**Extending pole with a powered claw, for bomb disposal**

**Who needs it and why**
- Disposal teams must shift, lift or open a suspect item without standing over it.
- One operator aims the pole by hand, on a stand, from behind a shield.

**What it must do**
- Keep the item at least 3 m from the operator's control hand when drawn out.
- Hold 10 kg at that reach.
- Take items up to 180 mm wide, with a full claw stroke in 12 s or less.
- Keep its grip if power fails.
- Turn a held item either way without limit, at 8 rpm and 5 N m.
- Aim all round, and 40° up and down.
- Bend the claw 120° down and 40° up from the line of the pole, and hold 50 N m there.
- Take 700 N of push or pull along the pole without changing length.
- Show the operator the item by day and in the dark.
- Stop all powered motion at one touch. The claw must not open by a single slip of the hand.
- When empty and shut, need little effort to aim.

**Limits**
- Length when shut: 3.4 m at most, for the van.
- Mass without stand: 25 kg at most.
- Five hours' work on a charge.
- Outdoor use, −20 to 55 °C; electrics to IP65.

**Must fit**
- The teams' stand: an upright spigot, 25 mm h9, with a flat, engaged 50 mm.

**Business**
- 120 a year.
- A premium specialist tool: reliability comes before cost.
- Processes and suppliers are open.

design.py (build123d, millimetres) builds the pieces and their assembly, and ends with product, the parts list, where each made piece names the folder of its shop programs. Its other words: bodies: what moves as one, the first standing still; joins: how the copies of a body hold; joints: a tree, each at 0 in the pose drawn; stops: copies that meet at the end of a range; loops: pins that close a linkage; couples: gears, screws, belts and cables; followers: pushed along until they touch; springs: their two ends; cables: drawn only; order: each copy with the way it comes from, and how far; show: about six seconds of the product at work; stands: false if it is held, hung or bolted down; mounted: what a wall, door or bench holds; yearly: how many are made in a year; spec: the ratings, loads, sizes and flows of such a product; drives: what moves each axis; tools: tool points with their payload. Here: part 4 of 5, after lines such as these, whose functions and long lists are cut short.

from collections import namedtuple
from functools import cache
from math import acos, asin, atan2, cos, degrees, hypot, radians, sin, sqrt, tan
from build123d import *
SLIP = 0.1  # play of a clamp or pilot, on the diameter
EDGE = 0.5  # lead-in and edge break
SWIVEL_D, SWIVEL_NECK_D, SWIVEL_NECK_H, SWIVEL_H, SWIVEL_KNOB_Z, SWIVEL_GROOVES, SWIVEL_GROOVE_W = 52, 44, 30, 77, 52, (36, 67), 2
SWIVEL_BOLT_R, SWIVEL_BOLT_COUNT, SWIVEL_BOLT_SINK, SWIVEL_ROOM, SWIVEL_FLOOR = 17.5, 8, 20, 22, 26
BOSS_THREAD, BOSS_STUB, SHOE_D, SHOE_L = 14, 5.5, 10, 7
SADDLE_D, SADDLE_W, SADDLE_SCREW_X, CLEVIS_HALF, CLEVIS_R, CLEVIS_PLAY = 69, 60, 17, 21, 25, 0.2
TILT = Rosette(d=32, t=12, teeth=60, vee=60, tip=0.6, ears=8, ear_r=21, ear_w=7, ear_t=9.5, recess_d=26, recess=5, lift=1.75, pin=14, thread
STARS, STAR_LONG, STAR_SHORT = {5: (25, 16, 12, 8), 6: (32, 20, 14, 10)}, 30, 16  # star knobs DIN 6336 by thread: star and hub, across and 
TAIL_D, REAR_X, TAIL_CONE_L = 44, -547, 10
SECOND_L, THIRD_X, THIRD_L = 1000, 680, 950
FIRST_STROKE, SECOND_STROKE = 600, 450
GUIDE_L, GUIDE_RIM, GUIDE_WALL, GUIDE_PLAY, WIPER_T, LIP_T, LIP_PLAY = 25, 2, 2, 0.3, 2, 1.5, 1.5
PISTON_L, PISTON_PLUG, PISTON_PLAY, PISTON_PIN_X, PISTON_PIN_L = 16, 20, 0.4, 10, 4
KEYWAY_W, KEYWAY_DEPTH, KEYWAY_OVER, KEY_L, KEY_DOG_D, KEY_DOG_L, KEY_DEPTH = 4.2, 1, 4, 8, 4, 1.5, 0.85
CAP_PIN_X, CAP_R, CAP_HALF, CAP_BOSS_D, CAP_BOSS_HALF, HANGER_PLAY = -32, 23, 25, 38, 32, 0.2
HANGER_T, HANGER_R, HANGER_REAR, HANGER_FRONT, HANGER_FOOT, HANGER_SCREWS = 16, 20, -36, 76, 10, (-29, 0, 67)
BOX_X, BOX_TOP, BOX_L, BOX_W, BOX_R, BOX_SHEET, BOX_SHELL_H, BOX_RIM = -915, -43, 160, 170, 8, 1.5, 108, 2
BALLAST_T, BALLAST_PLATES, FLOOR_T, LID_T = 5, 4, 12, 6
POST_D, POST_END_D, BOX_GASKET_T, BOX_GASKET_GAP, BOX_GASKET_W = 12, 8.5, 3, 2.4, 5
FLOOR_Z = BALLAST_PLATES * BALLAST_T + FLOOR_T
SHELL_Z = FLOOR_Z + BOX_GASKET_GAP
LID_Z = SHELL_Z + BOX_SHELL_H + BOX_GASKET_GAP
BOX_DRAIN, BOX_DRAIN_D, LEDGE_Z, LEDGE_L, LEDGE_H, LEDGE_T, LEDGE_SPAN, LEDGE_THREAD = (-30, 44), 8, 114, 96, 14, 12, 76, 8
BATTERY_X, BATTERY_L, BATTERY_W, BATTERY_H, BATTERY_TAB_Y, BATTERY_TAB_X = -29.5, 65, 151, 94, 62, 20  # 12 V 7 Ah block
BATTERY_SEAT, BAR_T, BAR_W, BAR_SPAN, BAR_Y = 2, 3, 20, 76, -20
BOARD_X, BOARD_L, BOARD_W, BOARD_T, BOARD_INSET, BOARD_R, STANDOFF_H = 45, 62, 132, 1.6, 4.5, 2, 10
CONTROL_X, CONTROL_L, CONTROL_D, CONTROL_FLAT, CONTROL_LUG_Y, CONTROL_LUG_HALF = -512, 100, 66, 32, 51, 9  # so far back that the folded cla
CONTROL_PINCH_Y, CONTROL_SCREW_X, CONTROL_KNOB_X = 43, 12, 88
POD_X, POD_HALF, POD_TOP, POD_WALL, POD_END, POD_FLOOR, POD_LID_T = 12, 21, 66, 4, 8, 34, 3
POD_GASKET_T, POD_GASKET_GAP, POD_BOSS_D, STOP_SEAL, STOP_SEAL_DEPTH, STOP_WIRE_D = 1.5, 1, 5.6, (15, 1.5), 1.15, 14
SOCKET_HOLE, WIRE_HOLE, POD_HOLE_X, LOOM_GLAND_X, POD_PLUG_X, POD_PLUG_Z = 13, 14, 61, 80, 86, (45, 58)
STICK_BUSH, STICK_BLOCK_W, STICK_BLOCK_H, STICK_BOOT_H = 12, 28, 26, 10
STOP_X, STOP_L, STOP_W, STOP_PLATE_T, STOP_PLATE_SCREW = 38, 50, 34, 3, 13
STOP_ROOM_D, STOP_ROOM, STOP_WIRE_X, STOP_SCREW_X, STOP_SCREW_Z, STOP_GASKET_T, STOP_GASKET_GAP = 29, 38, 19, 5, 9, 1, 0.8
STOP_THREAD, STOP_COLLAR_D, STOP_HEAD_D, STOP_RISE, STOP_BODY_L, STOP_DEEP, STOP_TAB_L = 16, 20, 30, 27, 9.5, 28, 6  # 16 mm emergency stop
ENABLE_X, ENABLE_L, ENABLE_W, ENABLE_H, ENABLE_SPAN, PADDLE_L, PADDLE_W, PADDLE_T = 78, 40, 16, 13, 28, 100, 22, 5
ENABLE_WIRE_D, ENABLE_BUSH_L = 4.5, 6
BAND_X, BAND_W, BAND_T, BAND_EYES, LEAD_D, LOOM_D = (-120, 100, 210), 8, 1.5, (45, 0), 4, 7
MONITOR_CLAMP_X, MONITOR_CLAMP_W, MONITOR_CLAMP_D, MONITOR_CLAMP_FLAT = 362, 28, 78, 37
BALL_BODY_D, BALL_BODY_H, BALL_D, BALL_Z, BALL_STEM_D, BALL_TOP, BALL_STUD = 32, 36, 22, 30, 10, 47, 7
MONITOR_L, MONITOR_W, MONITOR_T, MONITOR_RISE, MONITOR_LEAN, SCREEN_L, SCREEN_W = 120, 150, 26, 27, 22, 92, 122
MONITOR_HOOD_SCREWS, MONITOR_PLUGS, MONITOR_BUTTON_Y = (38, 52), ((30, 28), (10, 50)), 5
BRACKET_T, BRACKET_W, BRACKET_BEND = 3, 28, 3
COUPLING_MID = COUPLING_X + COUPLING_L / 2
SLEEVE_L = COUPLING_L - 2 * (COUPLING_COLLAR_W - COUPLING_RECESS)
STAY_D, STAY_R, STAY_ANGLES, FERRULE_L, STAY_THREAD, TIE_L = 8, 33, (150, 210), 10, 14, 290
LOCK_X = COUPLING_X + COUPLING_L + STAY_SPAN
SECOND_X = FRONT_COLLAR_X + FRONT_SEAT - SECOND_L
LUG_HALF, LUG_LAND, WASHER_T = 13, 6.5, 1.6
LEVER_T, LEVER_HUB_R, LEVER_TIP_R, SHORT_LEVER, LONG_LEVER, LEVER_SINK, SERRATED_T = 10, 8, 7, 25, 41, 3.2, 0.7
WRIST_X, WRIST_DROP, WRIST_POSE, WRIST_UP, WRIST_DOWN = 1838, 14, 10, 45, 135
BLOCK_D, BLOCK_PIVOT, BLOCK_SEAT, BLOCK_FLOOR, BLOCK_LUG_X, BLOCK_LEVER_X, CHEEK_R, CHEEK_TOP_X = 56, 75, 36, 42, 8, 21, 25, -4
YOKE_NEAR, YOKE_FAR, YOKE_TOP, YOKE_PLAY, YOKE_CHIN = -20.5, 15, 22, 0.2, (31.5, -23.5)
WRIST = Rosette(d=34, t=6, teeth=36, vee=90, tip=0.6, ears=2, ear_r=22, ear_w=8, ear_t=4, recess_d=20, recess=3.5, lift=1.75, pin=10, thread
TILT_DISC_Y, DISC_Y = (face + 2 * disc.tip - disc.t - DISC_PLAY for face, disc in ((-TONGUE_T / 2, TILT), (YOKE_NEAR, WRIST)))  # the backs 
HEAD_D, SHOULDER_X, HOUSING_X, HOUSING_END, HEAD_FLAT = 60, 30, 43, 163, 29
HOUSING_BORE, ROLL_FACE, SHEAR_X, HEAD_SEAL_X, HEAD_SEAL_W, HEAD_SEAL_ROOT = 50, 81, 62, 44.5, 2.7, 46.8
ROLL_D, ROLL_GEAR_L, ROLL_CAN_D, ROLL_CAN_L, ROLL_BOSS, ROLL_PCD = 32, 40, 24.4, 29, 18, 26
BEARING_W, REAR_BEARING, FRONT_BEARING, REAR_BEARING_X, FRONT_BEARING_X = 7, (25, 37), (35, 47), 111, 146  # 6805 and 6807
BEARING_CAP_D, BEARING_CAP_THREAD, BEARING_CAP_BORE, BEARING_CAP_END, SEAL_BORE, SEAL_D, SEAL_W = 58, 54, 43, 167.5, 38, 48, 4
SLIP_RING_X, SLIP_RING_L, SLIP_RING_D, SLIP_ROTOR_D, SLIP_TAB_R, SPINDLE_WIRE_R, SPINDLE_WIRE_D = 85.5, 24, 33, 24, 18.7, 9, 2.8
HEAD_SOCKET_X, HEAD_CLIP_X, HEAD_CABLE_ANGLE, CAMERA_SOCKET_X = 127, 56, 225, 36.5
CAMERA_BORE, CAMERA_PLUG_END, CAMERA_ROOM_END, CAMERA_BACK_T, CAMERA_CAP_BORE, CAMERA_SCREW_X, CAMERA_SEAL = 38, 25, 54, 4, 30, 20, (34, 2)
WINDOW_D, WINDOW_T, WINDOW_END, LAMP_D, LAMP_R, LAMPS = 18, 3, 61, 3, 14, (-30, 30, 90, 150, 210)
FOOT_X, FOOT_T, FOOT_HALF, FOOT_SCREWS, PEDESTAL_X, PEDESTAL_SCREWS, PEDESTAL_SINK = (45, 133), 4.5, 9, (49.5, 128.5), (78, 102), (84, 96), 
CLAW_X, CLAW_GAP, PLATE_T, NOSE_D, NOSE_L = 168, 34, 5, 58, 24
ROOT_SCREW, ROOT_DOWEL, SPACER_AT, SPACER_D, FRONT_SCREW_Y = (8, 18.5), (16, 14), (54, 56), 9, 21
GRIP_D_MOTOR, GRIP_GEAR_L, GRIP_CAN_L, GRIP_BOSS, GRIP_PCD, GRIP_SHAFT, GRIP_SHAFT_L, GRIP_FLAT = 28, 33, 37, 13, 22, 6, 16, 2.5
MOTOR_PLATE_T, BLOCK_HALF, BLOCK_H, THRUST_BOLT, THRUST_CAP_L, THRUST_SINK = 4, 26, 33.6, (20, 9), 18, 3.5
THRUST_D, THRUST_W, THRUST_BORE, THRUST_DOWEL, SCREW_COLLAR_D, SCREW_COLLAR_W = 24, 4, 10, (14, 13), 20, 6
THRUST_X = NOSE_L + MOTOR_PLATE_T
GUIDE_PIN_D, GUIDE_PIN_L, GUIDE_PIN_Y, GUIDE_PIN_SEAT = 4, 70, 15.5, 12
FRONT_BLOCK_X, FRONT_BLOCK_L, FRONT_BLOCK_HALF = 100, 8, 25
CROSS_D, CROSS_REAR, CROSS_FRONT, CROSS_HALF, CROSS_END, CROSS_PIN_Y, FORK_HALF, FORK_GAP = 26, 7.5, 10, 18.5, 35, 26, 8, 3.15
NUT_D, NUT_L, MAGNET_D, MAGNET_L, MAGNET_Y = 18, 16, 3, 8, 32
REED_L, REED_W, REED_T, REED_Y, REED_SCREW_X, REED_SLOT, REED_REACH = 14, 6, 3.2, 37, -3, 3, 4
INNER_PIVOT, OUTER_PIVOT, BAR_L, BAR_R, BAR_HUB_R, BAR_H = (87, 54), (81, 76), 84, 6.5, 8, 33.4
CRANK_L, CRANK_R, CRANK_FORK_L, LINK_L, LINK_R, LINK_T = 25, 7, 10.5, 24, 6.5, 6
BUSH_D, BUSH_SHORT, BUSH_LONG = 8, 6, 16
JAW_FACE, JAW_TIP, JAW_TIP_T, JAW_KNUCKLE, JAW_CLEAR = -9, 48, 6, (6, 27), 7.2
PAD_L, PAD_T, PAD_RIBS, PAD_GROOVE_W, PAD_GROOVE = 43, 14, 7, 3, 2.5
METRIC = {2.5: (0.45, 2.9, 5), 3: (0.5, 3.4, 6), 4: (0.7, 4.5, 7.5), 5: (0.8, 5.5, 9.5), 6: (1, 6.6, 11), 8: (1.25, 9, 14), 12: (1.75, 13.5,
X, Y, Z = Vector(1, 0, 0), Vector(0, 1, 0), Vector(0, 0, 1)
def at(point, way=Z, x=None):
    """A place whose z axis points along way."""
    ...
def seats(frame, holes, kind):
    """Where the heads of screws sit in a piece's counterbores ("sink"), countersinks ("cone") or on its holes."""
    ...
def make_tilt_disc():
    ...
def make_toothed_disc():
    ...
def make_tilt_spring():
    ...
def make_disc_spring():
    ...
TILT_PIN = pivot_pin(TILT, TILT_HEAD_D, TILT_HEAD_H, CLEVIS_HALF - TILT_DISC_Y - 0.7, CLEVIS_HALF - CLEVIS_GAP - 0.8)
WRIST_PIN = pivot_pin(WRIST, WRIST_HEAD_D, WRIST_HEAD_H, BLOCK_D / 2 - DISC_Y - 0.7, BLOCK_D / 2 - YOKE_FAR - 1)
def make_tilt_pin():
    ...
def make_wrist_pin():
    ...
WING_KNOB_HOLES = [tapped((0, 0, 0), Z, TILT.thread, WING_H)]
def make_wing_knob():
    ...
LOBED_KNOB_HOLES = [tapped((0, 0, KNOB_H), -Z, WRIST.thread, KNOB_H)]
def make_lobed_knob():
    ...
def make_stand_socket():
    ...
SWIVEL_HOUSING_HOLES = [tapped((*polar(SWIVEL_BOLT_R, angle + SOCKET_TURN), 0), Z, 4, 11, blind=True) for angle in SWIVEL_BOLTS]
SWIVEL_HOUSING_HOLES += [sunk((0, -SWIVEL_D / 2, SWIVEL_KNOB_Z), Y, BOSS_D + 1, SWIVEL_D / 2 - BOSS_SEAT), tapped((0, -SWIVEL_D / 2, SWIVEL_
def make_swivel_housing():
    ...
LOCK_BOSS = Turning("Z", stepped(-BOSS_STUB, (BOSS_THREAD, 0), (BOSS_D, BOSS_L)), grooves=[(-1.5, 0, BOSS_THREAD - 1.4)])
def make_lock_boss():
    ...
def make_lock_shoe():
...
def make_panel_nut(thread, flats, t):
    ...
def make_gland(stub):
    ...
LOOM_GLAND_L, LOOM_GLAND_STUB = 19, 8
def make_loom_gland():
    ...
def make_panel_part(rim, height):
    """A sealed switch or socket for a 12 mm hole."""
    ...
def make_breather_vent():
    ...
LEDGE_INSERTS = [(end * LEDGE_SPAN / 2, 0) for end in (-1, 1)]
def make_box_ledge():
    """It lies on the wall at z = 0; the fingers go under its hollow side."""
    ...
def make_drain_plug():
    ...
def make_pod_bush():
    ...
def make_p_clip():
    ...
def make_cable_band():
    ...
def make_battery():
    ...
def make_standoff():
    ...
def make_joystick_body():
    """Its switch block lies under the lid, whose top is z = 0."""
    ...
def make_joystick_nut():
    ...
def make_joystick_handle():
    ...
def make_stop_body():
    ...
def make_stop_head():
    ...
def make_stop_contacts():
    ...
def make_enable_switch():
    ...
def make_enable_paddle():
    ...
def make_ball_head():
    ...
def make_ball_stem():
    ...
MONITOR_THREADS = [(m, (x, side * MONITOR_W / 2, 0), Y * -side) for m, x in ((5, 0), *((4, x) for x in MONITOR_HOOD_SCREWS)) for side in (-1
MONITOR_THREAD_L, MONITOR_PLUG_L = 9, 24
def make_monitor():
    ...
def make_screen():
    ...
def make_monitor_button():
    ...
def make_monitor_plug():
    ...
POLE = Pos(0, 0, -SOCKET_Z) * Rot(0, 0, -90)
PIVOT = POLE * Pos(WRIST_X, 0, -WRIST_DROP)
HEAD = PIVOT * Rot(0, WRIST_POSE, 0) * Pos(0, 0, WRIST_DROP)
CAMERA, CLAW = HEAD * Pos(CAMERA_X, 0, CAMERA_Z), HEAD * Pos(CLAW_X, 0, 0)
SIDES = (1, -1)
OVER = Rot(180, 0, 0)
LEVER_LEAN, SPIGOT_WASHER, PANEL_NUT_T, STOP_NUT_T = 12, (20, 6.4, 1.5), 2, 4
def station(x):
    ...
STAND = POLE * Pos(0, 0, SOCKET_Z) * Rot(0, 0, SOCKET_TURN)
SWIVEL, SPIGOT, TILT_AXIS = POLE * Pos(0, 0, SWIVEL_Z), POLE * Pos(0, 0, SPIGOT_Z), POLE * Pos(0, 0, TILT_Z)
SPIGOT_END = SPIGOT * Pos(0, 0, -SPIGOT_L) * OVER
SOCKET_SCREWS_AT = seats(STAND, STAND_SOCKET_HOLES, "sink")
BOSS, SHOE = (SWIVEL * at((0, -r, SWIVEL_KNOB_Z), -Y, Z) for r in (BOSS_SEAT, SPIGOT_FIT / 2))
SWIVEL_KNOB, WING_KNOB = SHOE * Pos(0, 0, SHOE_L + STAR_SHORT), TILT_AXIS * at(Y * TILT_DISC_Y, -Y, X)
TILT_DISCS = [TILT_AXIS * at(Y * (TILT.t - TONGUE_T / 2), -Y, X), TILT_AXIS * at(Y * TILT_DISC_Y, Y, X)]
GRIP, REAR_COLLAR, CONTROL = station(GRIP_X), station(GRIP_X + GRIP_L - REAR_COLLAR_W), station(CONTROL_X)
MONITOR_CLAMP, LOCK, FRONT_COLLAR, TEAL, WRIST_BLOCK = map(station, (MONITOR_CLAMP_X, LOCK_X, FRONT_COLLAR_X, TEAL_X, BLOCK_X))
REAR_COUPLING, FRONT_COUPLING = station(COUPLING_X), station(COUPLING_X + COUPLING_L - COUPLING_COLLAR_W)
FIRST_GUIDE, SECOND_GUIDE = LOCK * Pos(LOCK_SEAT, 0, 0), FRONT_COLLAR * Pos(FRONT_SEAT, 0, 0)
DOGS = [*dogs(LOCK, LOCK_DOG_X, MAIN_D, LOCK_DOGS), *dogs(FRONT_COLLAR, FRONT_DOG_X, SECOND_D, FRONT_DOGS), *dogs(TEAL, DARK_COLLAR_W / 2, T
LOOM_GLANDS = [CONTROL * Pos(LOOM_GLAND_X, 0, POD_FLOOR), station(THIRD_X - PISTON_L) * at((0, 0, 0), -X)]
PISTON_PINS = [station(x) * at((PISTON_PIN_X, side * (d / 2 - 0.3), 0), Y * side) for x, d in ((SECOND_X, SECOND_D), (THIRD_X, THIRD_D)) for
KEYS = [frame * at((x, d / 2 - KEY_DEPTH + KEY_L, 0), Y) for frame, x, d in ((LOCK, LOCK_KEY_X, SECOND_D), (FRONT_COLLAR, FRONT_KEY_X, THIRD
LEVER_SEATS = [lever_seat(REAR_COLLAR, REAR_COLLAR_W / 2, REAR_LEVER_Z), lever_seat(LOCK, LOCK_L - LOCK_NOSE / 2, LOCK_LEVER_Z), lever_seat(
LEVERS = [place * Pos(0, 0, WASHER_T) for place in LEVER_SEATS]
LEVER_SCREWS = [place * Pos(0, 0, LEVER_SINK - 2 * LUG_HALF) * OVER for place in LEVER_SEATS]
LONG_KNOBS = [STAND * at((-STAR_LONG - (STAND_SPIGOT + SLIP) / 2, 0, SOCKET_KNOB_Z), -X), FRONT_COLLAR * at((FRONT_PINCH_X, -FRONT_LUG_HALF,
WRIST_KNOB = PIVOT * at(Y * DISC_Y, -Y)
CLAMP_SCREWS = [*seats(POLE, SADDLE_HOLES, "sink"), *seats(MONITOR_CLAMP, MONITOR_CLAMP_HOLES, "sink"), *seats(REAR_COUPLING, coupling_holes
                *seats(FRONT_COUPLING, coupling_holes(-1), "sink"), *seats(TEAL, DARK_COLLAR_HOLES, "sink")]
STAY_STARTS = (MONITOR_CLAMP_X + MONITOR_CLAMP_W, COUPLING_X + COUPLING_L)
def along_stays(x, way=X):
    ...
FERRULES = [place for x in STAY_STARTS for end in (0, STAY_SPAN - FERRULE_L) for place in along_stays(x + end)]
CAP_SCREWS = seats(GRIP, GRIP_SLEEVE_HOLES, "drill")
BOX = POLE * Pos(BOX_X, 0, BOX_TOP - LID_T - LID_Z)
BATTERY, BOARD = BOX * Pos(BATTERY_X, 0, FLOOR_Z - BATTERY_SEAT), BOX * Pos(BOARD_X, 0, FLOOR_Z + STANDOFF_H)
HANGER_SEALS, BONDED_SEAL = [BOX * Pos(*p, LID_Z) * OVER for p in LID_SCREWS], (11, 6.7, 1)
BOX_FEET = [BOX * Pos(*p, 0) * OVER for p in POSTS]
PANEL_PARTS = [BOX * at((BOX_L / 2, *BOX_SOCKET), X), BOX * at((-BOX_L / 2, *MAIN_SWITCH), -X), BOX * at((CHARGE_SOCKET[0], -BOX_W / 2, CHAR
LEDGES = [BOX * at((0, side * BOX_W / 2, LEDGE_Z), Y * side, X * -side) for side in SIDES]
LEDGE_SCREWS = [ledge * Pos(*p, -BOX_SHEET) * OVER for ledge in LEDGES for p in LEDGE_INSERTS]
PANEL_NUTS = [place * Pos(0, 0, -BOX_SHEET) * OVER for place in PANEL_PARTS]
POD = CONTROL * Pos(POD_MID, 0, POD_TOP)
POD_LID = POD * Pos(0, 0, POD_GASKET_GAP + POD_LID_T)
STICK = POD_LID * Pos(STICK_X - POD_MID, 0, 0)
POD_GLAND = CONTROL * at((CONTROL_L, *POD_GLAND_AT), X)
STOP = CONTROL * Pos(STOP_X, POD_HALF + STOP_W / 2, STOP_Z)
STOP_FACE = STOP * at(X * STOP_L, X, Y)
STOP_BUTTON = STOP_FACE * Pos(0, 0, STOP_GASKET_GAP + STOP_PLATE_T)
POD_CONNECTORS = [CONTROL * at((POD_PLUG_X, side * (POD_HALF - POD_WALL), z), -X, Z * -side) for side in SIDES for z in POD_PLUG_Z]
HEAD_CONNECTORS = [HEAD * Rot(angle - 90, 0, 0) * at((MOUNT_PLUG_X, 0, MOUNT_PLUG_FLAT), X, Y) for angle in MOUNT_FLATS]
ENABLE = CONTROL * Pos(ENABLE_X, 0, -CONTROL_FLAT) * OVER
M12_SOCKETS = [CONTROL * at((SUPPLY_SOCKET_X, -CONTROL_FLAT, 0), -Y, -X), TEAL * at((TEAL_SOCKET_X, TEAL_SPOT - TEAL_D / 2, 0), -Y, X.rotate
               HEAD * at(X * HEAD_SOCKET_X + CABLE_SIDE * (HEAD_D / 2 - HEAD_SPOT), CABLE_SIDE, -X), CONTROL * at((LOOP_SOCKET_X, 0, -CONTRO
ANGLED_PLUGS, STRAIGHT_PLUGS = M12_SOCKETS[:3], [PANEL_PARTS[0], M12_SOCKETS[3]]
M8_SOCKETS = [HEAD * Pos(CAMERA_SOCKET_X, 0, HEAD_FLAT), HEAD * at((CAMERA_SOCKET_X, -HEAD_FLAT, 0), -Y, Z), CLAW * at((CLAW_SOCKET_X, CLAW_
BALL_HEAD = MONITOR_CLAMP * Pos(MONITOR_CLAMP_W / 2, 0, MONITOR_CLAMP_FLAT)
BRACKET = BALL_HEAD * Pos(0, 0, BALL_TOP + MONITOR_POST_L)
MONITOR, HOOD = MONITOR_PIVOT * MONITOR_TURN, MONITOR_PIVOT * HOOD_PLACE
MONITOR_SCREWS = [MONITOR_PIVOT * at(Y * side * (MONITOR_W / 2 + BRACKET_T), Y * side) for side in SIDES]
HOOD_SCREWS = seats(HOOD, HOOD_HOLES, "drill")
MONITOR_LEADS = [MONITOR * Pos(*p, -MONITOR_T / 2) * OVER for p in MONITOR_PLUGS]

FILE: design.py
DISCS = [HEAD * at((0, YOKE_NEAR + WRIST.t, -WRIST_DROP), -Y, X), PIVOT * at(Y * DISC_Y, Y, X)]
ROLL_MOTOR, GRIP_MOTOR = HEAD * at(X * ROLL_FACE, X, Y), CLAW * at(X * NOSE_L, X, Z)
REAR_RACE, FRONT_RACE = HEAD * at(X * REAR_BEARING_X, X), HEAD * at(X * FRONT_BEARING_X, X)
SLIP_RING = HEAD * Pos(SLIP_RING_X, 0, 0)
MOTOR_PLUGS = [ROLL_MOTOR * Pos(0, 0, -ROLL_GEAR_L - ROLL_CAN_L), GRIP_MOTOR * Pos(0, 0, -GRIP_GEAR_L - GRIP_CAN_L)]
P_CLIP = HEAD * at(X * HEAD_CLIP_X + CLIP_SIDE * HEAD_D / 2, CLIP_SIDE, X)
SHEAR_SCREWS, CAMERA_CAP_SCREWS = seats(HEAD, DRIVE_HOUSING_HOLES, "cone"), seats(CAMERA, CAMERA_CAN_HOLES, "cone")
GLANDS = seats(CAMERA, CAMERA_GLAND_HOLES, "tap")

MOTOR_PLATE, THRUST, CROSSHEAD, FRONT_BLOCK = (CLAW * Pos(x, 0, 0) for x in (NOSE_L, THRUST_X, CROSS_X, FRONT_BLOCK_X))
MOTOR_SCREWS = [*seats(HEAD, MOTOR_MOUNT_HOLES, "cone"), *seats(MOTOR_PLATE, MOTOR_PLATE_HOLES, "cone")]
FINGERS = [CLAW, CLAW * OVER]
PLATES = [frame * Pos(0, 0, CLAW_GAP / 2) for frame in FINGERS]
ROOT_SCREWS, SPACER_SCREWS, BLOCK_SCREWS = ([place for frame in PLATES for place in seats(frame, CLAW_PLATE_HOLES, "cone")[k:k + 2]] for k in (0, 2, 4))
THRUST_PINS = [MOTOR_PLATE * at((-MOTOR_PLATE_T, *p), X) for p in THRUST_DOWELS]
ROOT_PINS = [CLAW * at(Vector(p) + way * PLATE_T, -way) for p, way in ROOT_DOWELS]
REEDS = [CLAW * Pos(x, REED_Y, -CLAW_GAP / 2) for x in REEDS_X]
INNER_BARS, OUTER_BARS = ([frame * Pos(*p) for frame in FINGERS] for p in (INNER_PIVOT, OUTER_PIVOT))
JAWS = [bar * Pos(BAR_L, 0, 0) for bar in INNER_BARS]
PADS = [jaw * at((JAW_TIP - PAD_L / 2, JAW_FACE, 0), -Y, X) for jaw in JAWS]
LINK_ENDS = (CROSS_X, CROSS_PIN_Y), crank_pin(0)
LINKS = [frame * at((*LINK_ENDS[0], -LINK_T / 2), Z, Vector(LINK_ENDS[1]) - Vector(LINK_ENDS[0])) for frame in FINGERS]
BAR_BUSHES = [bar * end * Pos(0, 0, BAR_H / 2 - BUSH_SHORT) for bar in INNER_BARS + OUTER_BARS for end in (Pos(), OVER)]
LINK_BUSHES = [link * Pos(x, 0, 0) for link in LINKS for x in (0, LINK_L)]
JAW_BUSHES = [jaw * Pos(*p, -BUSH_LONG / 2) for jaw in JAWS for p in ((0, 0), JAW_OUTER_PIN)]


def pins(points, grip):
    """Pins of both fingers, heads up, and their clips."""
    heads = [CLAW * Pos(x, side * y, grip / 2) * OVER for side in SIDES for x, y in points]
    return heads, [head * Pos(0, 0, grip + 0.25) * Rot(0, 0, 180) for head in heads]


PLATE_PINS, PLATE_CLIPS = pins((INNER_PIVOT, OUTER_PIVOT), PLATE_GRIP)
JAW_PINS, JAW_CLIPS = pins([(x + BAR_L, y) for x, y in (INNER_PIVOT, OUTER_PIVOT)], JAW_GRIP)
LINK_PINS, LINK_CLIPS = pins(LINK_ENDS, LINK_GRIP)


def each(places, piece):
    return [place * piece for place in places]


if __name__ == "__main__":
    assembly = Compound(children=[
        STAND * make_stand_socket(),  # Stand socket-1
        *each(SOCKET_SCREWS_AT, make_cap_screw(4, 25)),  # Socket screw
        SWIVEL * make_swivel_housing(),  # Swivel housing-1
        SWIVEL * Pos(0, 0, SWIVEL_H) * make_swivel_bush(),  # Swivel bush-1
        SWIVEL * Pos(0, 0, SWIVEL_FLOOR) * make_lower_swivel_bush(),  # Lower swivel bush-1
        SPIGOT * make_swivel_spigot(),  # Swivel spigot-1
        SPIGOT_END * make_ring(*SPIGOT_WASHER),  # Spigot washer-1
        SPIGOT_END * Pos(0, 0, SPIGOT_WASHER[2]) * make_button_screw(6, 12),  # Spigot screw, thread lock-1
        BOSS * make_lock_boss(),  # Lock boss-1
        SHOE * make_lock_shoe(),  # Lock shoe-1
        SWIVEL_KNOB * make_star_knob(6, STAR_SHORT),  # Swivel knob-1
        *each(LONG_KNOBS, make_star_knob(6, STAR_LONG)),  # Lock knob
        POLE * make_saddle(),  # Saddle-1
        TILT_AXIS * at(Y * CLEVIS_HALF, -Y) * make_tilt_pin(),  # Tilt pin-1
        *each(TILT_DISCS, make_tilt_disc()),  # Tilt disc
        TILT_DISCS[1] * Pos(0, 0, TILT.t - TILT.recess) * make_tilt_spring(),  # Tilt spring-1
        WING_KNOB * make_wing_knob(),  # Wing knob-1
        *each(CLAMP_SCREWS, make_cap_screw(5, 20)),  # Clamp screw

        station(REAR_X) * make_main_tube(),  # Main tube-1
        station(REAR_X) * make_tail_bush(),  # Tail bush-1

        GRIP * make_tail_tube(),  # Tail tube-1
        station(SECOND_X) * make_second_tube(),  # Second tube-1
        station(THIRD_X) * make_third_tube(),  # Third tube-1
        station(SECOND_X) * make_first_piston(),  # First piston-1
        station(THIRD_X) * make_second_piston(),  # Second piston-1
        *each(PISTON_PINS, OVER * make_ring(3, 1.8, PISTON_PIN_L)),  # Piston pin
        *each(LOOM_GLANDS, make_loom_gland()),  # Loom gland
        FIRST_GUIDE * Pos(-GUIDE_L - FIRST_STROKE, 0, 0) * make_first_stop_ring(),  # First stop ring-1
        SECOND_GUIDE * Pos(-GUIDE_L - SECOND_STROKE, 0, 0) * make_second_stop_ring(),  # Second stop ring-1
        FIRST_GUIDE * make_first_guide_bush(),  # First guide bush-1
        SECOND_GUIDE * make_second_guide_bush(),  # Second guide bush-1
        FIRST_GUIDE * at(X * liner_end(FIRST), X) * make_first_wiper(),  # First wiper-1
        SECOND_GUIDE * at(X * liner_end(SECOND), X) * make_second_wiper(),  # Second wiper-1
        LOCK * make_lock_sleeve(),  # Lock sleeve-1
        FRONT_COLLAR * make_front_collar(),  # Front collar-1
        *each(KEYS, make_key_screw()),  # Key screw, thread lock
        *each(DOGS, make_key_screw()),  # Dog screw, thread lock
        *each(LEVER_SEATS, make_ring(12, 6.4, WASHER_T)),  # Lever washer
        *each(LEVERS[:2], make_short_lever()),  # Short lever
        LEVERS[2] * make_long_lever(),  # Long lever-1
        *each(LEVER_SCREWS, make_ring(10, 6.4, SERRATED_T)),  # Serrated washer
        *each(LEVER_SCREWS, Pos(0, 0, SERRATED_T) * make_cap_screw(6, 35)),  # Lever screw

        REAR_COUPLING * make_rear_coupling_collar(),  # Rear coupling collar-1
        FRONT_COUPLING * make_front_coupling_collar(),  # Front coupling collar-1
        station(COUPLING_MID - SLEEVE_L / 2) * make_coupling_sleeve(),  # Coupling sleeve-1
        *each([place for x in STAY_STARTS for place in along_stays(x + FERRULE_L)], make_stay()),  # Stay
        *each(FERRULES, make_ring(STAY_D, 4.3, FERRULE_L)),  # Stay ferrule
        *each(along_stays(MONITOR_CLAMP_X, -X), make_cap_screw(4, 50)),  # Stay screw
        *each(along_stays(COUPLING_MID - TIE_L / 2, -X), make_tie_stud()),  # Tie stud
        *each(along_stays(LOCK_X - 2 * FERRULE_L, -X), make_set_screw(4, 3 * FERRULE_L)),  # Stay stud

        GRIP * make_grip_sleeve(),  # Grip sleeve-1
        REAR_COLLAR * make_rear_collar(),  # Rear collar-1
        GRIP * make_rear_cap(),  # Rear cap-1
        *each(CAP_SCREWS, make_button_screw(5, 12)),  # Cap screw
        GRIP * Pos(CAP_PIN_X, 0, 0) * make_hanger(),  # Hanger-1
        GRIP * at((CAP_PIN_X, -HANGER_T / 2, 0), -Y) * make_cap_screw(8, 35),  # Hanger bolt-1
        *each(HANGER_SEALS, make_ring(*BONDED_SEAL)),  # Bonded seal
        *each(HANGER_SEALS, Pos(0, 0, BONDED_SEAL[2]) * make_button_screw(6, 16)),  # Hanger screw
        *each([BOX * Pos(0, 0, k * BALLAST_T) for k in range(BALLAST_PLATES)], make_ballast_plate()),  # Ballast plate
        BOX * Pos(0, 0, FLOOR_Z - FLOOR_T) * make_box_floor(),  # Box floor-1
        *each([BOX * Pos(*p, SHELL_Z) for p in POSTS], make_box_post()),  # Box post
        *each(BOX_FEET, make_button_screw(5, 45)),  # Ballast screw
        *each([BOX * Pos(0, 0, z) for z in (FLOOR_Z, LID_Z - BOX_GASKET_T)], make_box_gasket()),  # Box gasket
        BOX * Pos(0, 0, SHELL_Z) * make_box_front_shell(),  # Box front shell-1
        BOX * Pos(0, 0, SHELL_Z) * make_box_rear_shell(),  # Box rear shell-1
        *each(LEDGES, make_box_ledge()),  # Box ledge
        *each(LEDGE_SCREWS, make_button_screw(4, 8)),  # Ledge screw
        BOX * at((BOX_DRAIN[0], -BOX_W / 2, BOX_DRAIN[1]), -Y) * make_drain_plug(),  # Drain plug-1
        BOX * Pos(0, 0, LID_Z) * make_box_lid(),  # Box lid-1
        *each([BOX * Pos(*p, LID_Z + LID_T) for p in POSTS], make_button_screw(5, 16)),  # Lid screw
        BATTERY * make_battery(),  # Battery-1
        BATTERY * Pos(0, BAR_Y, BATTERY_H) * make_battery_bar(),  # Battery bar-1
        *each([BATTERY * Pos(x - BATTERY_X, y, BATTERY_H + BAR_T) for x, y in BAR_SCREWS], make_cap_screw(5, 100)),  # Battery screw
        *each([BOARD * Pos(*p, -STANDOFF_H) for p in BOARD_SCREWS], make_standoff()),  # Standoff
        BOARD * make_control_board(),  # Control board-1
        *each([BOARD * Pos(*p, BOARD_T) for p in BOARD_SCREWS], make_cap_screw(3, 6)),  # Board screw
        PANEL_PARTS[0] * make_socket(M12_PLUG, PANEL_STUB),  # Box socket-1
        PANEL_PARTS[1] * make_panel_part(16, 5),  # Main switch-1
        PANEL_PARTS[2] * make_panel_part(15, 4),  # Charge socket-1
        PANEL_PARTS[3] * make_breather_vent(),  # Breather vent-1
        *each(PANEL_NUTS, make_panel_nut(12, 14, PANEL_NUT_T)),  # Panel nut

        CONTROL * make_control_clamp(),  # Control clamp-1
        CONTROL * Pos(CONTROL_SCREW_X, CONTROL_PINCH_Y, CONTROL_LUG_HALF) * make_cap_screw(5, 16),  # Control clamp screw-1
        CONTROL * Pos(CONTROL_KNOB_X, CONTROL_PINCH_Y, CONTROL_LUG_HALF) * make_star_knob(5, STAR_SHORT),  # Control clamp knob-1
        POD * make_pod_gasket(),  # Pod gasket-1
        POD * Pos(0, 0, POD_GASKET_GAP) * make_pod_lid(),  # Pod lid-1
        *each([POD_LID * Pos(x, 0, 0) for x in POD_SCREWS], make_button_screw(3, 10)),  # Pod screw
        STICK * make_joystick_body(),  # Joystick-1
        STICK * make_joystick_handle(),  # Joystick handle-1
        STICK * make_joystick_nut(),  # Joystick nut-1
        CONTROL * Pos(POD_HOLE_X, 0, POD_FLOOR) * make_pod_bush(),  # Pod cable bush-1
        POD_GLAND * make_gland(POD_END),  # Pod gland-1
        *each(POD_CONNECTORS + HEAD_CONNECTORS, make_lead_socket()),  # Lead socket
        *each(POD_CONNECTORS + HEAD_CONNECTORS, make_lead_plug()),  # Lead plug
        STOP * at((STOP_WIRE_X, (STOP_SEAL_DEPTH - STOP_W) / 2, 0), Y) * make_o_ring(*STOP_SEAL),  # Stop housing O-ring-1
        STOP * at((STOP_WIRE_X, -STOP_W / 2, 0), -Y) * make_ring(STOP_WIRE_D + SLIP, STOP_WIRE_D - 2, POD_WALL),  # Stop wire bush-1
        STOP * make_stop_housing(),  # Stop housing-1
        *each(seats(STOP, STOP_SCREW_HOLES, "sink"), make_cap_screw(3, 30)),  # Stop housing screw, thread lock
        STOP_FACE * make_stop_gasket(),  # Stop gasket-1
        STOP_FACE * Pos(0, 0, STOP_GASKET_GAP) * make_stop_plate(),  # Stop plate-1
        *each([STOP_BUTTON * Pos(*p) for p in STOP_PLATE_SCREWS], make_button_screw(3, 10)),  # Stop plate screw
        STOP_BUTTON * make_stop_body(),  # Emergency stop-1
        STOP_BUTTON * make_stop_head(),  # Emergency stop button-1
        STOP_BUTTON * Pos(0, 0, -STOP_PLATE_T) * OVER * make_ring(STOP_COLLAR_D, STOP_THREAD, STOP_NUT_T),  # Stop lock ring-1
        STOP_BUTTON * make_stop_contacts(),  # Stop contacts-1
        ENABLE * OVER * make_ring(ENABLE_WIRE_D + SLIP, ENABLE_WIRE_D - 1, ENABLE_BUSH_L),  # Enable wire bush-1
        ENABLE * make_enable_switch(),  # Enable switch-1
        ENABLE * make_enable_paddle(),  # Enable paddle-1
        *each([ENABLE * Pos(x, 0, ENABLE_H) for x in ENABLE_SCREWS], make_cap_screw(3, 16)),  # Enable screw
        *each(M12_SOCKETS, make_socket(M12_PLUG)),  # M12 socket
        *each(ANGLED_PLUGS, make_plug(M12_PLUG, True)),  # Angled plug
        *each(STRAIGHT_PLUGS, make_plug(M12_PLUG, False)),  # Straight plug
        *each(map(station, BAND_X), make_cable_band()),  # Cable band

        MONITOR_CLAMP * make_monitor_clamp(),  # Monitor clamp-1
        BALL_HEAD * make_ball_head(),  # Ball head-1
        BALL_HEAD * make_ball_stem(),  # Ball head stem-1
        BALL_HEAD * Pos(0, 0, BALL_TOP) * make_monitor_post(),  # Monitor post-1
        BRACKET * make_monitor_bracket(),  # Monitor bracket-1
        BRACKET * Pos(0, 0, BRACKET_T) * make_button_screw(6, 12),  # Bracket screw-1
        MONITOR * make_monitor(),  # Monitor-1
        MONITOR * make_screen(),  # Monitor screen-1
        MONITOR * at((MONITOR_L / 2, MONITOR_BUTTON_Y, 0), X) * make_monitor_button(),  # Monitor button-1
        *each(MONITOR_LEADS, make_monitor_plug()),  # Monitor plug
        *each(MONITOR_SCREWS, make_button_screw(5, 10)),  # Monitor screw
        HOOD * make_hood(),  # Hood-1
        *each(HOOD_SCREWS, make_button_screw(4, 8)),  # Hood screw

        TEAL * make_front_tube(),  # Front tube-1
        TEAL * make_front_tube_collar(),  # Front tube collar-1
        WRIST_BLOCK * make_wrist_block(),  # Wrist block-1
        PIVOT * at(Y * BLOCK_D / 2, -Y) * make_wrist_pin(),  # Wrist pin-1
        *each(DISCS, make_toothed_disc()),  # Toothed disc
        DISCS[1] * Pos(0, 0, WRIST.t - WRIST.recess) * make_disc_spring(),  # Disc spring-1
        WRIST_KNOB * make_lobed_knob(),  # Lobed knob-1

        HEAD * make_yoke(),  # Yoke-1
        HEAD * at(X * (HEAD_SEAL_X + HEAD_SEAL_W / 2), X) * make_o_ring(46, 2),  # Housing O-ring-1
        HEAD * make_motor_mount(),  # Motor mount-1
        ROLL_MOTOR * make_roll_motor(),  # Roll motor-1
        ROLL_MOTOR * make_roll_shaft(),  # Roll motor shaft-1
        *each(MOTOR_SCREWS, make_sunk_screw(3, 8)),  # Motor screw, thread lock
        *each([HEAD * at((MOUNT_END, *p), X) for p in MOUNT_BOLT_AT], make_cap_screw(3, 45)),  # Mount screw, thread lock
        *each(MOTOR_PLUGS, make_motor_plug()),  # Motor plug
        REAR_RACE * make_bearing_ring(REAR_BEARING, False),  # Rear bearing outer ring-1
        REAR_RACE * make_bearing_ring(REAR_BEARING, True),  # Rear bearing inner ring-1
        FRONT_RACE * make_bearing_ring(FRONT_BEARING, False),  # Front bearing outer ring-1
        FRONT_RACE * make_bearing_ring(FRONT_BEARING, True),  # Front bearing inner ring-1
        FRONT_RACE * OVER * make_circlip(),  # Circlip-1
        HEAD * make_bearing_cap(),  # Bearing cap-1
        HEAD * at(X * (BEARING_CAP_END - SEAL_W), X) * make_lip_seal(),  # Lip seal-1
        HEAD * make_drive_housing(),  # Drive housing-1
        HEAD * make_wire_guard(),  # Wire guard-1
        *each(SHEAR_SCREWS, make_sunk_screw(4, 12)),  # Shear screw, thread lock
        SLIP_RING * make_slip_ring_stator(),  # Slip ring stator-1
        SLIP_RING * make_slip_ring_rotor(),  # Slip ring rotor-1
        HEAD * make_spindle(),  # Spindle-1
        P_CLIP * make_p_clip(),  # P-clip-1
        P_CLIP * Pos(0, 0, 2 * CLIP_SHEET) * make_button_screw(4, 6),  # P-clip screw, thread lock-1
        *each(M8_SOCKETS, make_socket(M8_PLUG)),  # M8 socket
        M8_SOCKETS[0] * make_plug(M8_PLUG, False),  # Lamp plug-1
        M8_SOCKETS[1] * make_plug(M8_PLUG, True),  # Camera plug-1
        M8_SOCKETS[2] * make_plug(M8_PLUG, True),  # Limit switch plug-1

        HEAD * make_camera_bracket(),  # Camera bracket-1
        *each(seats(HEAD, CAMERA_BRACKET_HOLES, "sink"), make_cap_screw(4, 16)),  # Camera screw, thread lock
        *each([HEAD * Pos(x, 0, HEAD_FLAT + FOOT_T) for x in FOOT_SCREWS], make_button_screw(3, 8)),  # Camera foot screw, thread lock
        CAMERA * make_camera_can(),  # Camera can-1
        CAMERA * make_camera_cap(),  # Camera cap-1
        CAMERA * at(X * (CAMERA_CAP.grooves[0][0] + HEAD_SEAL_W / 2), X) * make_o_ring(*CAMERA_SEAL),  # Camera O-ring-1
        *each(CAMERA_CAP_SCREWS, make_sunk_screw(3, 10)),  # Camera cap screw, thread lock
        CAMERA * make_camera_module(),  # Camera module-1
        CAMERA * at(X * WINDOW_END, -X) * make_ring(WINDOW_D, 0, WINDOW_T),  # Camera window-1
        *each(GLANDS, make_gland(CAMERA_BACK_T)),  # Cable gland

        GRIP_MOTOR * make_grip_motor(),  # Grip motor-1
        GRIP_MOTOR * make_grip_shaft(),  # Grip motor shaft-1
        MOTOR_PLATE * make_motor_plate(),  # Motor plate-1
        *each(THRUST_PINS, make_dowel(3, 3 * MOTOR_PLATE_T)),  # Thrust dowel
        *each([THRUST * at(X * x, X) for x in (0, THRUST_W + SCREW_COLLAR_W)], make_ring(THRUST_D, THRUST_BORE, THRUST_W)),  # Thrust bearing
        THRUST * make_lead_screw(),  # Lead screw-1
        THRUST * Pos(SET_SCREW_X, 0, GRIP_FLAT + 6) * make_set_screw(3, 6),  # Set screw, thread lock-1
        THRUST * make_thrust_cap(),  # Thrust cap-1
        THRUST * at(X * THRUST_CAP_L, -X) * make_screw_seal(),  # Screw seal-1
        *each(seats(THRUST, THRUST_CAP_HOLES, "sink"), make_cap_screw(3, 25)),  # Thrust cap screw, thread lock
        *each([THRUST * at((THRUST_CAP_L - GUIDE_PIN_SEAT, side * GUIDE_PIN_Y, 0), X) for side in SIDES], make_dowel(GUIDE_PIN_D, GUIDE_PIN_L)),  # Guide pin
        CROSSHEAD * make_crosshead(),  # Crosshead-1
        CROSSHEAD * make_lead_nut(),  # Lead nut-1
        CROSSHEAD * at((-CROSS_REAR, MAGNET_Y, MAGNET_Z), X) * make_ring(MAGNET_D, 0, MAGNET_L),  # Magnet-1
        FRONT_BLOCK * make_front_block(),  # Front block-1
        FRONT_BLOCK * at((0, 0, 0), X) * make_bush(BUSH_SHORT),  # Screw bush-1
        *each(ROOT_PINS, make_dowel(4, 2 * PLATE_T)),  # Root dowel
        *each(PLATES, make_claw_plate()),  # Claw plate
        *each([CLAW * Pos(*p, -CLAW_GAP / 2) for p in both(SPACER_AT)], make_claw_spacer()),  # Claw spacer
        *each(ROOT_SCREWS, make_sunk_screw(5, 12)),  # Root screw, thread lock
        *each(SPACER_SCREWS, make_sunk_screw(4, 12)),  # Spacer screw, thread lock
        *each(BLOCK_SCREWS, make_sunk_screw(3, 12)),  # Block screw, thread lock
        *each(REEDS, make_reed_switch()),  # Limit switch
        *each(REEDS, Pos(REED_SCREW_X, 0, REED_T) * make_cap_screw(2.5, 8)),  # Limit switch screw
        *each(INNER_BARS, make_inner_finger_bar()),  # Inner finger bar
        *each(OUTER_BARS, make_outer_finger_bar()),  # Outer finger bar
        *each(JAWS, make_jaw()),  # Jaw
        *each(PADS, make_jaw_pad()),  # Jaw pad
        *each(LINKS, make_drive_link()),  # Drive link
        *each(BAR_BUSHES, make_bush(BUSH_SHORT)),  # Bar bush
        *each(LINK_BUSHES, make_bush(BUSH_SHORT)),  # Link bush
        *each(JAW_BUSHES, make_bush(BUSH_LONG)),  # Jaw bush
        *each(PLATE_PINS, make_plate_pin()),  # Plate pin
        *each(JAW_PINS, make_jaw_pin()),  # Jaw pin
        *each(LINK_PINS, make_link_pin()),  # Link pin
        *each(PLATE_CLIPS + JAW_CLIPS + LINK_CLIPS, make_e_clip()),  # E-clip
    ])


# ---------------------------------------------------------------- the product
def spot(frame, *point):
    return [round(v, 3) + 0.0 for v in (frame * Pos(*point)).position]


def heading(frame, way=Z):
    return [round(v, 5) + 0.0 for v in (frame * Pos(way)).position - frame.position]


def copies(name, *numbers):
    return [f"{name}-{k}" for k in numbers]


def thread(male, d, start, end, pitch=None):
    """start, end: points, or heights along the z axis."""
    start, end = ([0, 0, p] if isinstance(p, (int, float)) else [round(v, 3) for v in p] for p in (start, end))
    return {"male": male, "d": d, "pitch": pitch or METRIC[d][0], "from": start, "to": end}


def tapped_in(holes):
    return [thread(False, h.d, h.at, h.at + h.along * h.depth, h.pitch) for h in holes if h.kind == "tap"]


ALUMINIUM, SHEET, STAINLESS, STEEL, ACETAL, EPDM = "aluminium 6061-T6", "aluminium 5052-H32", "stainless steel 303", "mild steel S235", "acetal (POM)", "rubber EPDM"
SILVER, TEAL_DYE, BLACK_DYE, DARK_DYE = "aluminium", "#3f7581 anodised aluminium", "#26272a anodised aluminium", "#4d4b49 anodised aluminium"
BLACK_COAT, HOOD_COAT, BRIGHT, BLACK, RUBBER = "#2b2b2e paint", "#3d404b paint", "stainless steel", "black plastic", "black rubber"
MADE = {
    (ALUMINIUM, TEAL_DYE): ["Stand socket", "Saddle", "Wing knob", "Lobed knob", "Short lever", "Long lever", "Grip sleeve", "Rear collar", "Rear cap", "Control clamp", "Rear coupling collar", "Front coupling collar", "Lock sleeve", "Front tube", "Drive link"],
    (ALUMINIUM, SILVER): ["Swivel spigot", "Tail tube", "Tail bush", "Main tube", "Second tube", "Third tube", "First stop ring", "Second stop ring", "Coupling sleeve", "Front collar", "Box post", "Monitor clamp", "Monitor post", "Wrist block", "Yoke", "Motor mount",
                          "Drive housing", "Wire guard", "Bearing cap", "Spindle", "Camera can", "Camera cap", "Motor plate", "Thrust cap", "Crosshead", "Front block", "Claw plate", "Claw spacer", "Inner finger bar", "Outer finger bar", "Jaw"],
    (ALUMINIUM, BLACK_DYE): ["Hanger", "Stay", "Camera bracket"],
    (ALUMINIUM, DARK_DYE): ["Swivel housing", "Front tube collar"],
    (SHEET, TEAL_DYE): ["Pod lid"],
    (SHEET, SILVER): ["Monitor bracket", "Battery bar"],
    (SHEET, BLACK_COAT): ["Box front shell", "Box rear shell", "Box lid"],
    (SHEET, HOOD_COAT): ["Hood"],
    (STEEL, BLACK_COAT): ["Ballast plate", "Box floor"],
    (STAINLESS, BRIGHT): ["Lock boss", "Wrist pin", "Lead screw", "Plate pin", "Jaw pin", "Link pin"],
    ("stainless steel 17-4 PH", BRIGHT): ["Tilt pin"],  # aged to yield near 1000 MPa
    ("stainless steel 420", BRIGHT): ["Tilt disc", "Toothed disc"],
    ("stainless steel 304", BRIGHT): ["Tilt spring", "Disc spring"],
    ("phosphor bronze", "bronze"): ["Lock shoe"],
    (ACETAL, BLACK): ["First piston", "Second piston", "First guide bush", "Second guide bush"],
    (ACETAL, "#d9d2c0 plastic"): ["Stop housing", "Stop plate"],
    (EPDM, RUBBER): ["Box gasket", "Stop gasket"],
    ("foam", RUBBER): ["Pod gasket"],  # closed-cell EPDM
    ("rubber NBR", RUBBER): ["Jaw pad"],
    ("felt", "dark grey felt"): ["First wiper", "Second wiper"],
    ("FR4", "green plastic"): ["Control board"],
}
PIECES = {name: {"folder": name.lower().replace(" ", "_"), "material": material, "finish": finish} for (material, finish), names in MADE.items() for name in names}

for name, threads in {
    "Tilt pin": [thread(True, TILT.thread, TILT_PIN.grooves[0][1], TILT_PIN.outer[-1][0])],
    "Wrist pin": [thread(True, WRIST.thread, WRIST_PIN.grooves[0][1], WRIST_PIN.outer[-1][0])],
    "Wing knob": tapped_in(WING_KNOB_HOLES),
    "Lobed knob": tapped_in(LOBED_KNOB_HOLES),
    "Lock boss": [thread(True, BOSS_THREAD, -BOSS_STUB, LOCK_BOSS.grooves[0][0], 1)],
    "Swivel housing": tapped_in(SWIVEL_HOUSING_HOLES[-1:]),
    "Bearing cap": [thread(True, BEARING_CAP_THREAD, X * FRONT_BEARING_END, X * BEARING_CAP.grooves[0][0], 1)],
    "Drive housing": [thread(False, BEARING_CAP_THREAD, X * (FRONT_BEARING_END - EDGE), X * HOUSING_END, 1)],
}.items():
    PIECES[name]["threads"] = threads

# Thread lock also seals the screws that pierce the drive housing and the camera; flange sealant lies on both faces of the motor plate.
STANDARD = {
    "ISO4762 M2.5x8": ["Limit switch screw"], "ISO4762 M3x6": ["Board screw"], "ISO4762 M3x16": ["Enable screw"], "ISO4762 M3x25": ["Thrust cap screw, thread lock"], "ISO4762 M3x30": ["Stop housing screw, thread lock"],
    "ISO4762 M3x45": ["Mount screw, thread lock"], "ISO4762 M4x16": ["Camera screw, thread lock"], "ISO4762 M4x25": ["Socket screw"], "ISO4762 M4x50": ["Stay screw"], "ISO4762 M5x16": ["Control clamp screw"], "ISO4762 M5x20": ["Clamp screw"],
    "ISO4762 M5x100": ["Battery screw"], "ISO4762 M6x35": ["Lever screw"], "ISO4762 M8x35": ["Hanger bolt"],
    "ISO7380 M3x8": ["Camera foot screw, thread lock"], "ISO7380 M3x10": ["Pod screw", "Stop plate screw"], "ISO7380 M4x6": ["P-clip screw, thread lock"], "ISO7380 M4x8": ["Hood screw"], "ISO7380 M5x12": ["Cap screw"], "ISO7380 M5x10": ["Monitor screw"],
    "ISO7380 M5x16": ["Lid screw"], "ISO7380 M5x45": ["Ballast screw"], "ISO7380 M6x12": ["Spigot screw, thread lock", "Bracket screw"], "ISO7380 M6x16": ["Hanger screw"],
    "ISO10642 M3x8": ["Motor screw, thread lock"], "ISO10642 M3x10": ["Camera cap screw, thread lock"], "ISO10642 M3x12": ["Block screw, thread lock"], "ISO10642 M4x12": ["Spacer screw, thread lock", "Shear screw, thread lock"], "ISO10642 M5x12": ["Root screw, thread lock"],
    "ISO4026 M3x6": ["Set screw, thread lock"], "ISO4026 M4x30": ["Stay stud"], "ROD M4x290": ["Tie stud"], "ISO2338 4x70": ["Guide pin"], "ISO2338 3x12": ["Thrust dowel"], "ISO2338 4x10": ["Root dowel"], "ISO7089 M6": ["Lever washer"],
    "DIN6799 5": ["E-clip"], "BEARING 6805": ["Rear bearing outer ring", "Rear bearing inner ring"], "ORING 46x2": ["Housing O-ring"], "ORING 34x2": ["Camera O-ring"], "ORING 15x1.5": ["Stop housing O-ring"], "MAGNET 3x8": ["Magnet"],
}
PIECES |= {name: {"bought": size, **({"finish": BRIGHT} if size.startswith("ISO") else {})} for size, names in STANDARD.items() for name in names}
PIECES["E-clip"]["flexible"] = True


def unit(sold_as, material, finish, grams, *threads, **more):
    return {"bought": sold_as, "material": material, "finish": finish, "grams": grams, **({"threads": list(threads)} if threads else {}), **more}


def socket_threads(plug, stub=0):
    return thread(True, plug.thread, 0, -(stub or plug.stub), 1), thread(True, plug.thread, SOCKET_RIM_T, SOCKET_RIM_T + SOCKET_THREAD_L, 1)


def plug_thread(plug):
    return thread(False, plug.thread, SOCKET_RIM_T, SOCKET_RIM_T + SOCKET_THREAD_L + 1, 1)


def motor_threads(bolts):
    return [thread(False, 3, (*p, 0), (*p, -MOTOR_THREAD_L)) for p in bolts]


ROLL_UNIT, GRIP_UNIT = "planetary gear motor 32 mm, 12 V, 721:1, 8 rpm, 5 N m", "planetary gear motor 28 mm, 12 V, 100:1, 150 rpm, 1 N m at 2.5 A"
MONITOR_UNIT, STOP_UNIT = "video monitor 6 inch, 12 V 4 W, IP65, with supply and video plugs", "emergency stop button 16 mm, 30 mm head, twist release, 2 NC, 12 V 1 A, IP65"
ENABLE_UNIT, BALL_UNIT, SLIP_UNIT = "paddle enabling switch, IP65, 2 A", "ball head 32 mm with locking knob, M6 studs, 5 kg", "through-bore slip ring, bore 15, 33 x 24, 6 ways of 3 A"
CONNECTOR_UNIT = "latching wire connector pair, 8 ways of 3 A, keyed, crimp contacts"
PIECES |= {
    "Swivel bush": unit("flanged plain bush 32 x 36 x 16, flange 40, plastic", "PA6", BLACK, 5),
    "Lower swivel bush": unit("plain bush 30 x 34 x 16, plastic", "PA6", BLACK, 4.5),
    "Spigot washer": unit("large or penny washer M6, 20 x 1.5, zinc steel", "steel", "zinc steel", 3.3),
    "Serrated washer": unit("serrated safety washer M6, 6.4 x 10 x 0.7", "spring steel", "blackened steel", 0.3),
    "Lock knob": unit("star knob 32, M6x30 stud, DIN 6336", "PA6", "#2f5560 plastic", 18, thread(True, 6, 0, -STAR_LONG)),
    "Swivel knob": unit("star knob 32, M6x16 stud, DIN 6336", "PA6", "#2f5560 plastic", 15, thread(True, 6, 0, -STAR_SHORT)),
    "Control clamp knob": unit("star knob 25, M5x16 stud, DIN 6336", "PA6", BLACK, 8, thread(True, 5, 0, -STAR_SHORT)),
    "Piston pin": unit("slotted spring pin ISO 8752 3 x 4, heavy duty", "spring steel", "blackened steel", 0.2),
    "Key screw, thread lock": unit("dog point set screw ISO 4028 M6 x 8, brass", "brass", "brass", 1.3, thread(True, 6, 0, KEY_DOG_L - KEY_L)),
    "Dog screw, thread lock": unit("dog point set screw ISO 4028 M6 x 8, stainless", "stainless steel", BRIGHT, 1.2, thread(True, 6, 0, KEY_DOG_L - KEY_L)),
    "Lead nut": unit("round trapezoid nut Tr8 x 1.5, 18 x 16, bronze", "bronze", "bronze", 30),
    "Stay ferrule": unit("aluminium round spacer M4 x 10, plain, outside 8", "aluminium", SILVER, 1),
    "Bonded seal": unit("bonded seal M6, 6.7 x 11 x 1, nitrile, 400 bar", "steel", "zinc steel", 0.35),
    "Battery": unit("sealed lead-acid battery 12 V 7 Ah, 151 x 65 x 94", "ABS", BLACK, 2150),
    "Standoff": unit("brass board pillar M3, 10 high, 6 mm stud", "brass", "brass", 2, thread(True, 3, 0, -6), thread(False, 3, STANDOFF_H, STANDOFF_H - 6)),
    "Box socket": unit("M12 panel socket, 17 ways of 1.5 A, rear nut M12x1, IP67", "brass", "nickel", 14, *socket_threads(M12_PLUG, PANEL_STUB)),
    "Main switch": unit("latching push switch 12 mm, IP67, 12 V 10 A", "brass", BLACK, 10, thread(True, 12, 0, -7, 1)),
    "Charge socket": unit("DC panel socket 5.5 x 2.1 with sealing cap, M12x1, 5 A", "brass", BLACK, 8, thread(True, 12, 0, -7, 1)),
    "Breather vent": unit("membrane breather vent M12x1 with O-ring, IP67", "PA6", BLACK, 3, thread(True, 12, 0, -7, 1)),
    "Box ledge": unit("ledge grip 96 x 14 x 12, two M4 inserts 76 apart", "PA6", BLACK, 16, *[thread(False, 4, (*p, 0), (*p, LEDGE_THREAD)) for p in LEDGE_INSERTS]),
    "Ledge screw": unit("button head sealing screw M4 x 8, O-ring under the head, stainless", "stainless steel", BRIGHT, 1.3, thread(True, 4, 0, -8)),
    "Drain plug": unit("rubber blanking plug for an 8 mm hole", "rubber", RUBBER, 0.5),
    "Panel nut": unit("thin panel nut M12x1, hexagon 14, 2 thick, brass", "brass", "brass", 1, thread(False, 12, 0, PANEL_NUT_T, 1)),
    "Joystick": unit("miniature four-way microswitch joystick, bush M12x1, body 28 x 28 x 26, 1 A", "PA6", BLACK, 30, thread(True, STICK_BUSH, -POD_LID_T, 6, 1), thread(True, 5, STICK_BOOT_H, 2 * STICK_BOOT_H)),
    "Joystick handle": unit("joystick handle, 40 high, M5", "PA6", "#5c5955 plastic", 12, thread(False, 5, STICK_BOOT_H, 2 * STICK_BOOT_H + 1)),
    "Joystick nut": unit("sealing boot with nut M12x1, IP67", "PA6", BLACK, 5, thread(False, STICK_BUSH, 0, 7, 1)),
    "Emergency stop": unit(STOP_UNIT, "PA6", BLACK, 6, thread(True, STOP_THREAD, 0, -STOP_BODY_L, 1)),
    "Emergency stop button": unit(STOP_UNIT, "PA6", "#c8402a plastic", 8),
    "Stop contacts": unit(STOP_UNIT, "PA6", BLACK, 9),
    "Stop lock ring": unit("lock ring M16x1, 20 x 4", "brass", "nickel", 3, thread(False, STOP_THREAD, 0, STOP_NUT_T, 1)),
    "Lead socket": unit(CONNECTOR_UNIT, "PA6", "white plastic", 0.6),
    "Lead plug": unit(CONNECTOR_UNIT, "PA6", "white plastic", 0.6),
    "Motor plug": unit("push-on motor plug, 2 ways of 5 A, keyed", "PA6", "white plastic", 0.5),
    "Enable switch": unit(ENABLE_UNIT, "PA6", BLACK, 14),
    "Enable paddle": unit(ENABLE_UNIT, "PA6", "#2f5560 plastic", 12),
    "M12 socket": unit("M12 socket, 17 ways of 1.5 A, keyed insert with leads in a loose shell M12x1, O-ring, IP67", "brass", "blackened steel", 9, *socket_threads(M12_PLUG)),
    "Angled plug": unit("M12 angled plug, 17 ways, keyed, IP67", "TPU", BLACK, 14, plug_thread(M12_PLUG)),
    "Straight plug": unit("M12 straight plug, 17 ways, keyed, IP67", "TPU", BLACK, 12, plug_thread(M12_PLUG)),
    "M8 socket": unit("M8 socket, 4 ways, keyed insert with leads in a loose shell M8x1, IP67", "brass", "brass", 4, *socket_threads(M8_PLUG)),
    "Lamp plug": unit("M8 straight plug, 4 ways, keyed, IP67", "brass", "brass", 6, plug_thread(M8_PLUG)),
    **dict.fromkeys(["Camera plug", "Limit switch plug"], unit("M8 angled plug, 4 ways, keyed, IP67", "TPU", BLACK, 6, plug_thread(M8_PLUG))),
    "Pod cable bush": unit("flanged cable bush for a 14 mm hole, bore 12", "PA6", BLACK, 0.4),
    "Enable wire bush": unit("rubber cable bush for a 4.5 mm hole, bore 3.5, 6 long", "rubber", RUBBER, 0.1),
    "Stop wire bush": unit("rubber cable bush for a 14 mm hole, bore 12", "rubber", RUBBER, 0.1),
    "Cable band": unit("cable tie 8 mm with two cable saddles, black", "PA6", BLACK, 4, flexible=True),
    "P-clip": unit("nylon cable clamp for 7 mm, M4 fixing", "PA6", BLACK, 1),
    "Ball head": unit(BALL_UNIT, "aluminium", SILVER, 70, thread(True, 6, 0, -BALL_STUD)),
    "Ball head stem": unit(BALL_UNIT, "aluminium", SILVER, 20, thread(True, 6, BALL_TOP, BALL_TOP + BALL_STUD + 2)),
    "Monitor": unit(MONITOR_UNIT, "ABS", "#2b2b2e plastic", 300, *[thread(False, m, place, Vector(place) + way * MONITOR_THREAD_L) for m, place, way in MONITOR_THREADS]),
    "Monitor screen": unit(MONITOR_UNIT, "glass", "#10151c plastic", 30),
    "Monitor button": unit(MONITOR_UNIT, "ABS", "#c8502e plastic", 3),
    "Monitor plug": unit(MONITOR_UNIT, "brass", "nickel", 6),
    "Roll motor": unit(ROLL_UNIT, "steel", "zinc steel", 215, *motor_threads(ROLL_SCREWS)),
    "Roll motor shaft": unit(ROLL_UNIT, "steel", "steel", 10),
    "Grip motor": unit(GRIP_UNIT, "steel", "zinc steel", 170, *motor_threads(GRIP_SCREWS)),
    "Grip motor shaft": unit(GRIP_UNIT, "steel", "steel", 5),
    "Front bearing outer ring": unit("deep groove ball bearing 6807-2RS, 35 x 47 x 7, 4.9 kN", "steel", "steel", 18),
    "Front bearing inner ring": unit("deep groove ball bearing 6807-2RS, 35 x 47 x 7, 4.9 kN", "steel", "steel", 11),
    "Circlip": unit("shaft circlip DIN 471 35 x 1.5, groove 33 x 1.6", "spring steel", "blackened steel", 4, flexible=True),
    "Lip seal": unit("rotary shaft seal 38 x 48 x 4, NBR", "rubber NBR", RUBBER, 6),
    "Screw seal": unit("rotary shaft seal 10 x 14 x 3, NBR", "rubber NBR", RUBBER, 0.5),
    "Slip ring stator": unit(SLIP_UNIT, "PA6", BLACK, 22),
    "Slip ring rotor": unit(SLIP_UNIT, "brass", "brass", 16),
    "Camera module": unit("day and night board camera with five infrared lamps, 38 mm, 12 V 3 W", "ABS", BLACK, 28),
    "Camera window": unit("sight glass 18 x 3", "glass", "clear", 2),
    "Cable gland": unit("cable gland M8x1 for 3 to 5 mm, IP68", "PA6", BLACK, 2, thread(True, 8, 0, -CAMERA_BACK_T, 1)),
    "Pod gland": unit("cable gland M8x1, long thread, for 3 to 5 mm, IP68", "PA6", BLACK, 2, thread(True, 8, 0, -POD_END, 1)),
    "Loom gland": unit("cable gland M12x1.5 for 3 to 6.5 mm, IP68", "PA6", BLACK, 4, thread(True, 12, 0, -LOOM_GLAND_STUB, 1.5)),
    "Thrust bearing": unit("needle thrust bearing AXK 1024 with two washers, 10 x 24 x 4, 9 kN", "steel", "steel", 9),
    "Limit switch": unit("reed limit switch 14 x 6 x 3.2, normally closed, sealed, slotted fixing, 0.25 A", "ABS", BLACK, 1),
    **dict.fromkeys(["Screw bush", "Bar bush", "Link bush"], unit("wrapped composite bush 6 x 8 x 6", "steel", "bronze", 0.9)),
    "Jaw bush": unit("wrapped composite bush 6 x 8 x 16", "steel", "bronze", 2.4),
}

BODIES = {"stand": []}


def put(body, names, way=None, travel=40, **more):
    """One step of the order; it also enters its copies in the body that they move with."""
    names = [names] if isinstance(names, str) else names
    for name, owner in zip(names, [body] * len(names) if isinstance(body, str) else body):
        BODIES.setdefault(owner, []).append(name)
    return {"put": names, **({"from": list(way), "travel": travel} if way else {}), **more}


def drive_in(body, name, places, travel=40, first=1, back=1):
    """Copies that each come along their own axis."""
    ways = {}
    for k, place in enumerate(places, first):
        ways.setdefault(tuple(heading(place, Z * back)), []).append(f"{name}-{k}")
    return [put(body, names, way, travel) for way, names in ways.items()]


def aside(name, steps, way, travel, **more):
    return [{"group": name, "steps": steps}, {"put": ["@" + name], "from": list(way), "travel": travel, **more}]


FORE, AFT, FAR, NEAR, UP, DOWN = (heading(POLE, v) for v in (X, -X, Y, -Y, Z, -Z))
HEAD_FORE, HEAD_AFT, HEAD_UP, HEAD_DOWN = (heading(HEAD, v) for v in (X, -X, Z, -Z))
HANDS = ("far", "near")


def lever_steps(k, lever, holder, body):
    return [put(holder, f"Lever washer-{k}", FAR), put(body, lever, FAR), put(holder, f"Serrated washer-{k}", NEAR), put(holder, f"Lever screw-{k}", NEAR, 60)]


def clamp_screws(body, *numbers):
    return put(body, copies("Clamp screw", *numbers), NEAR)
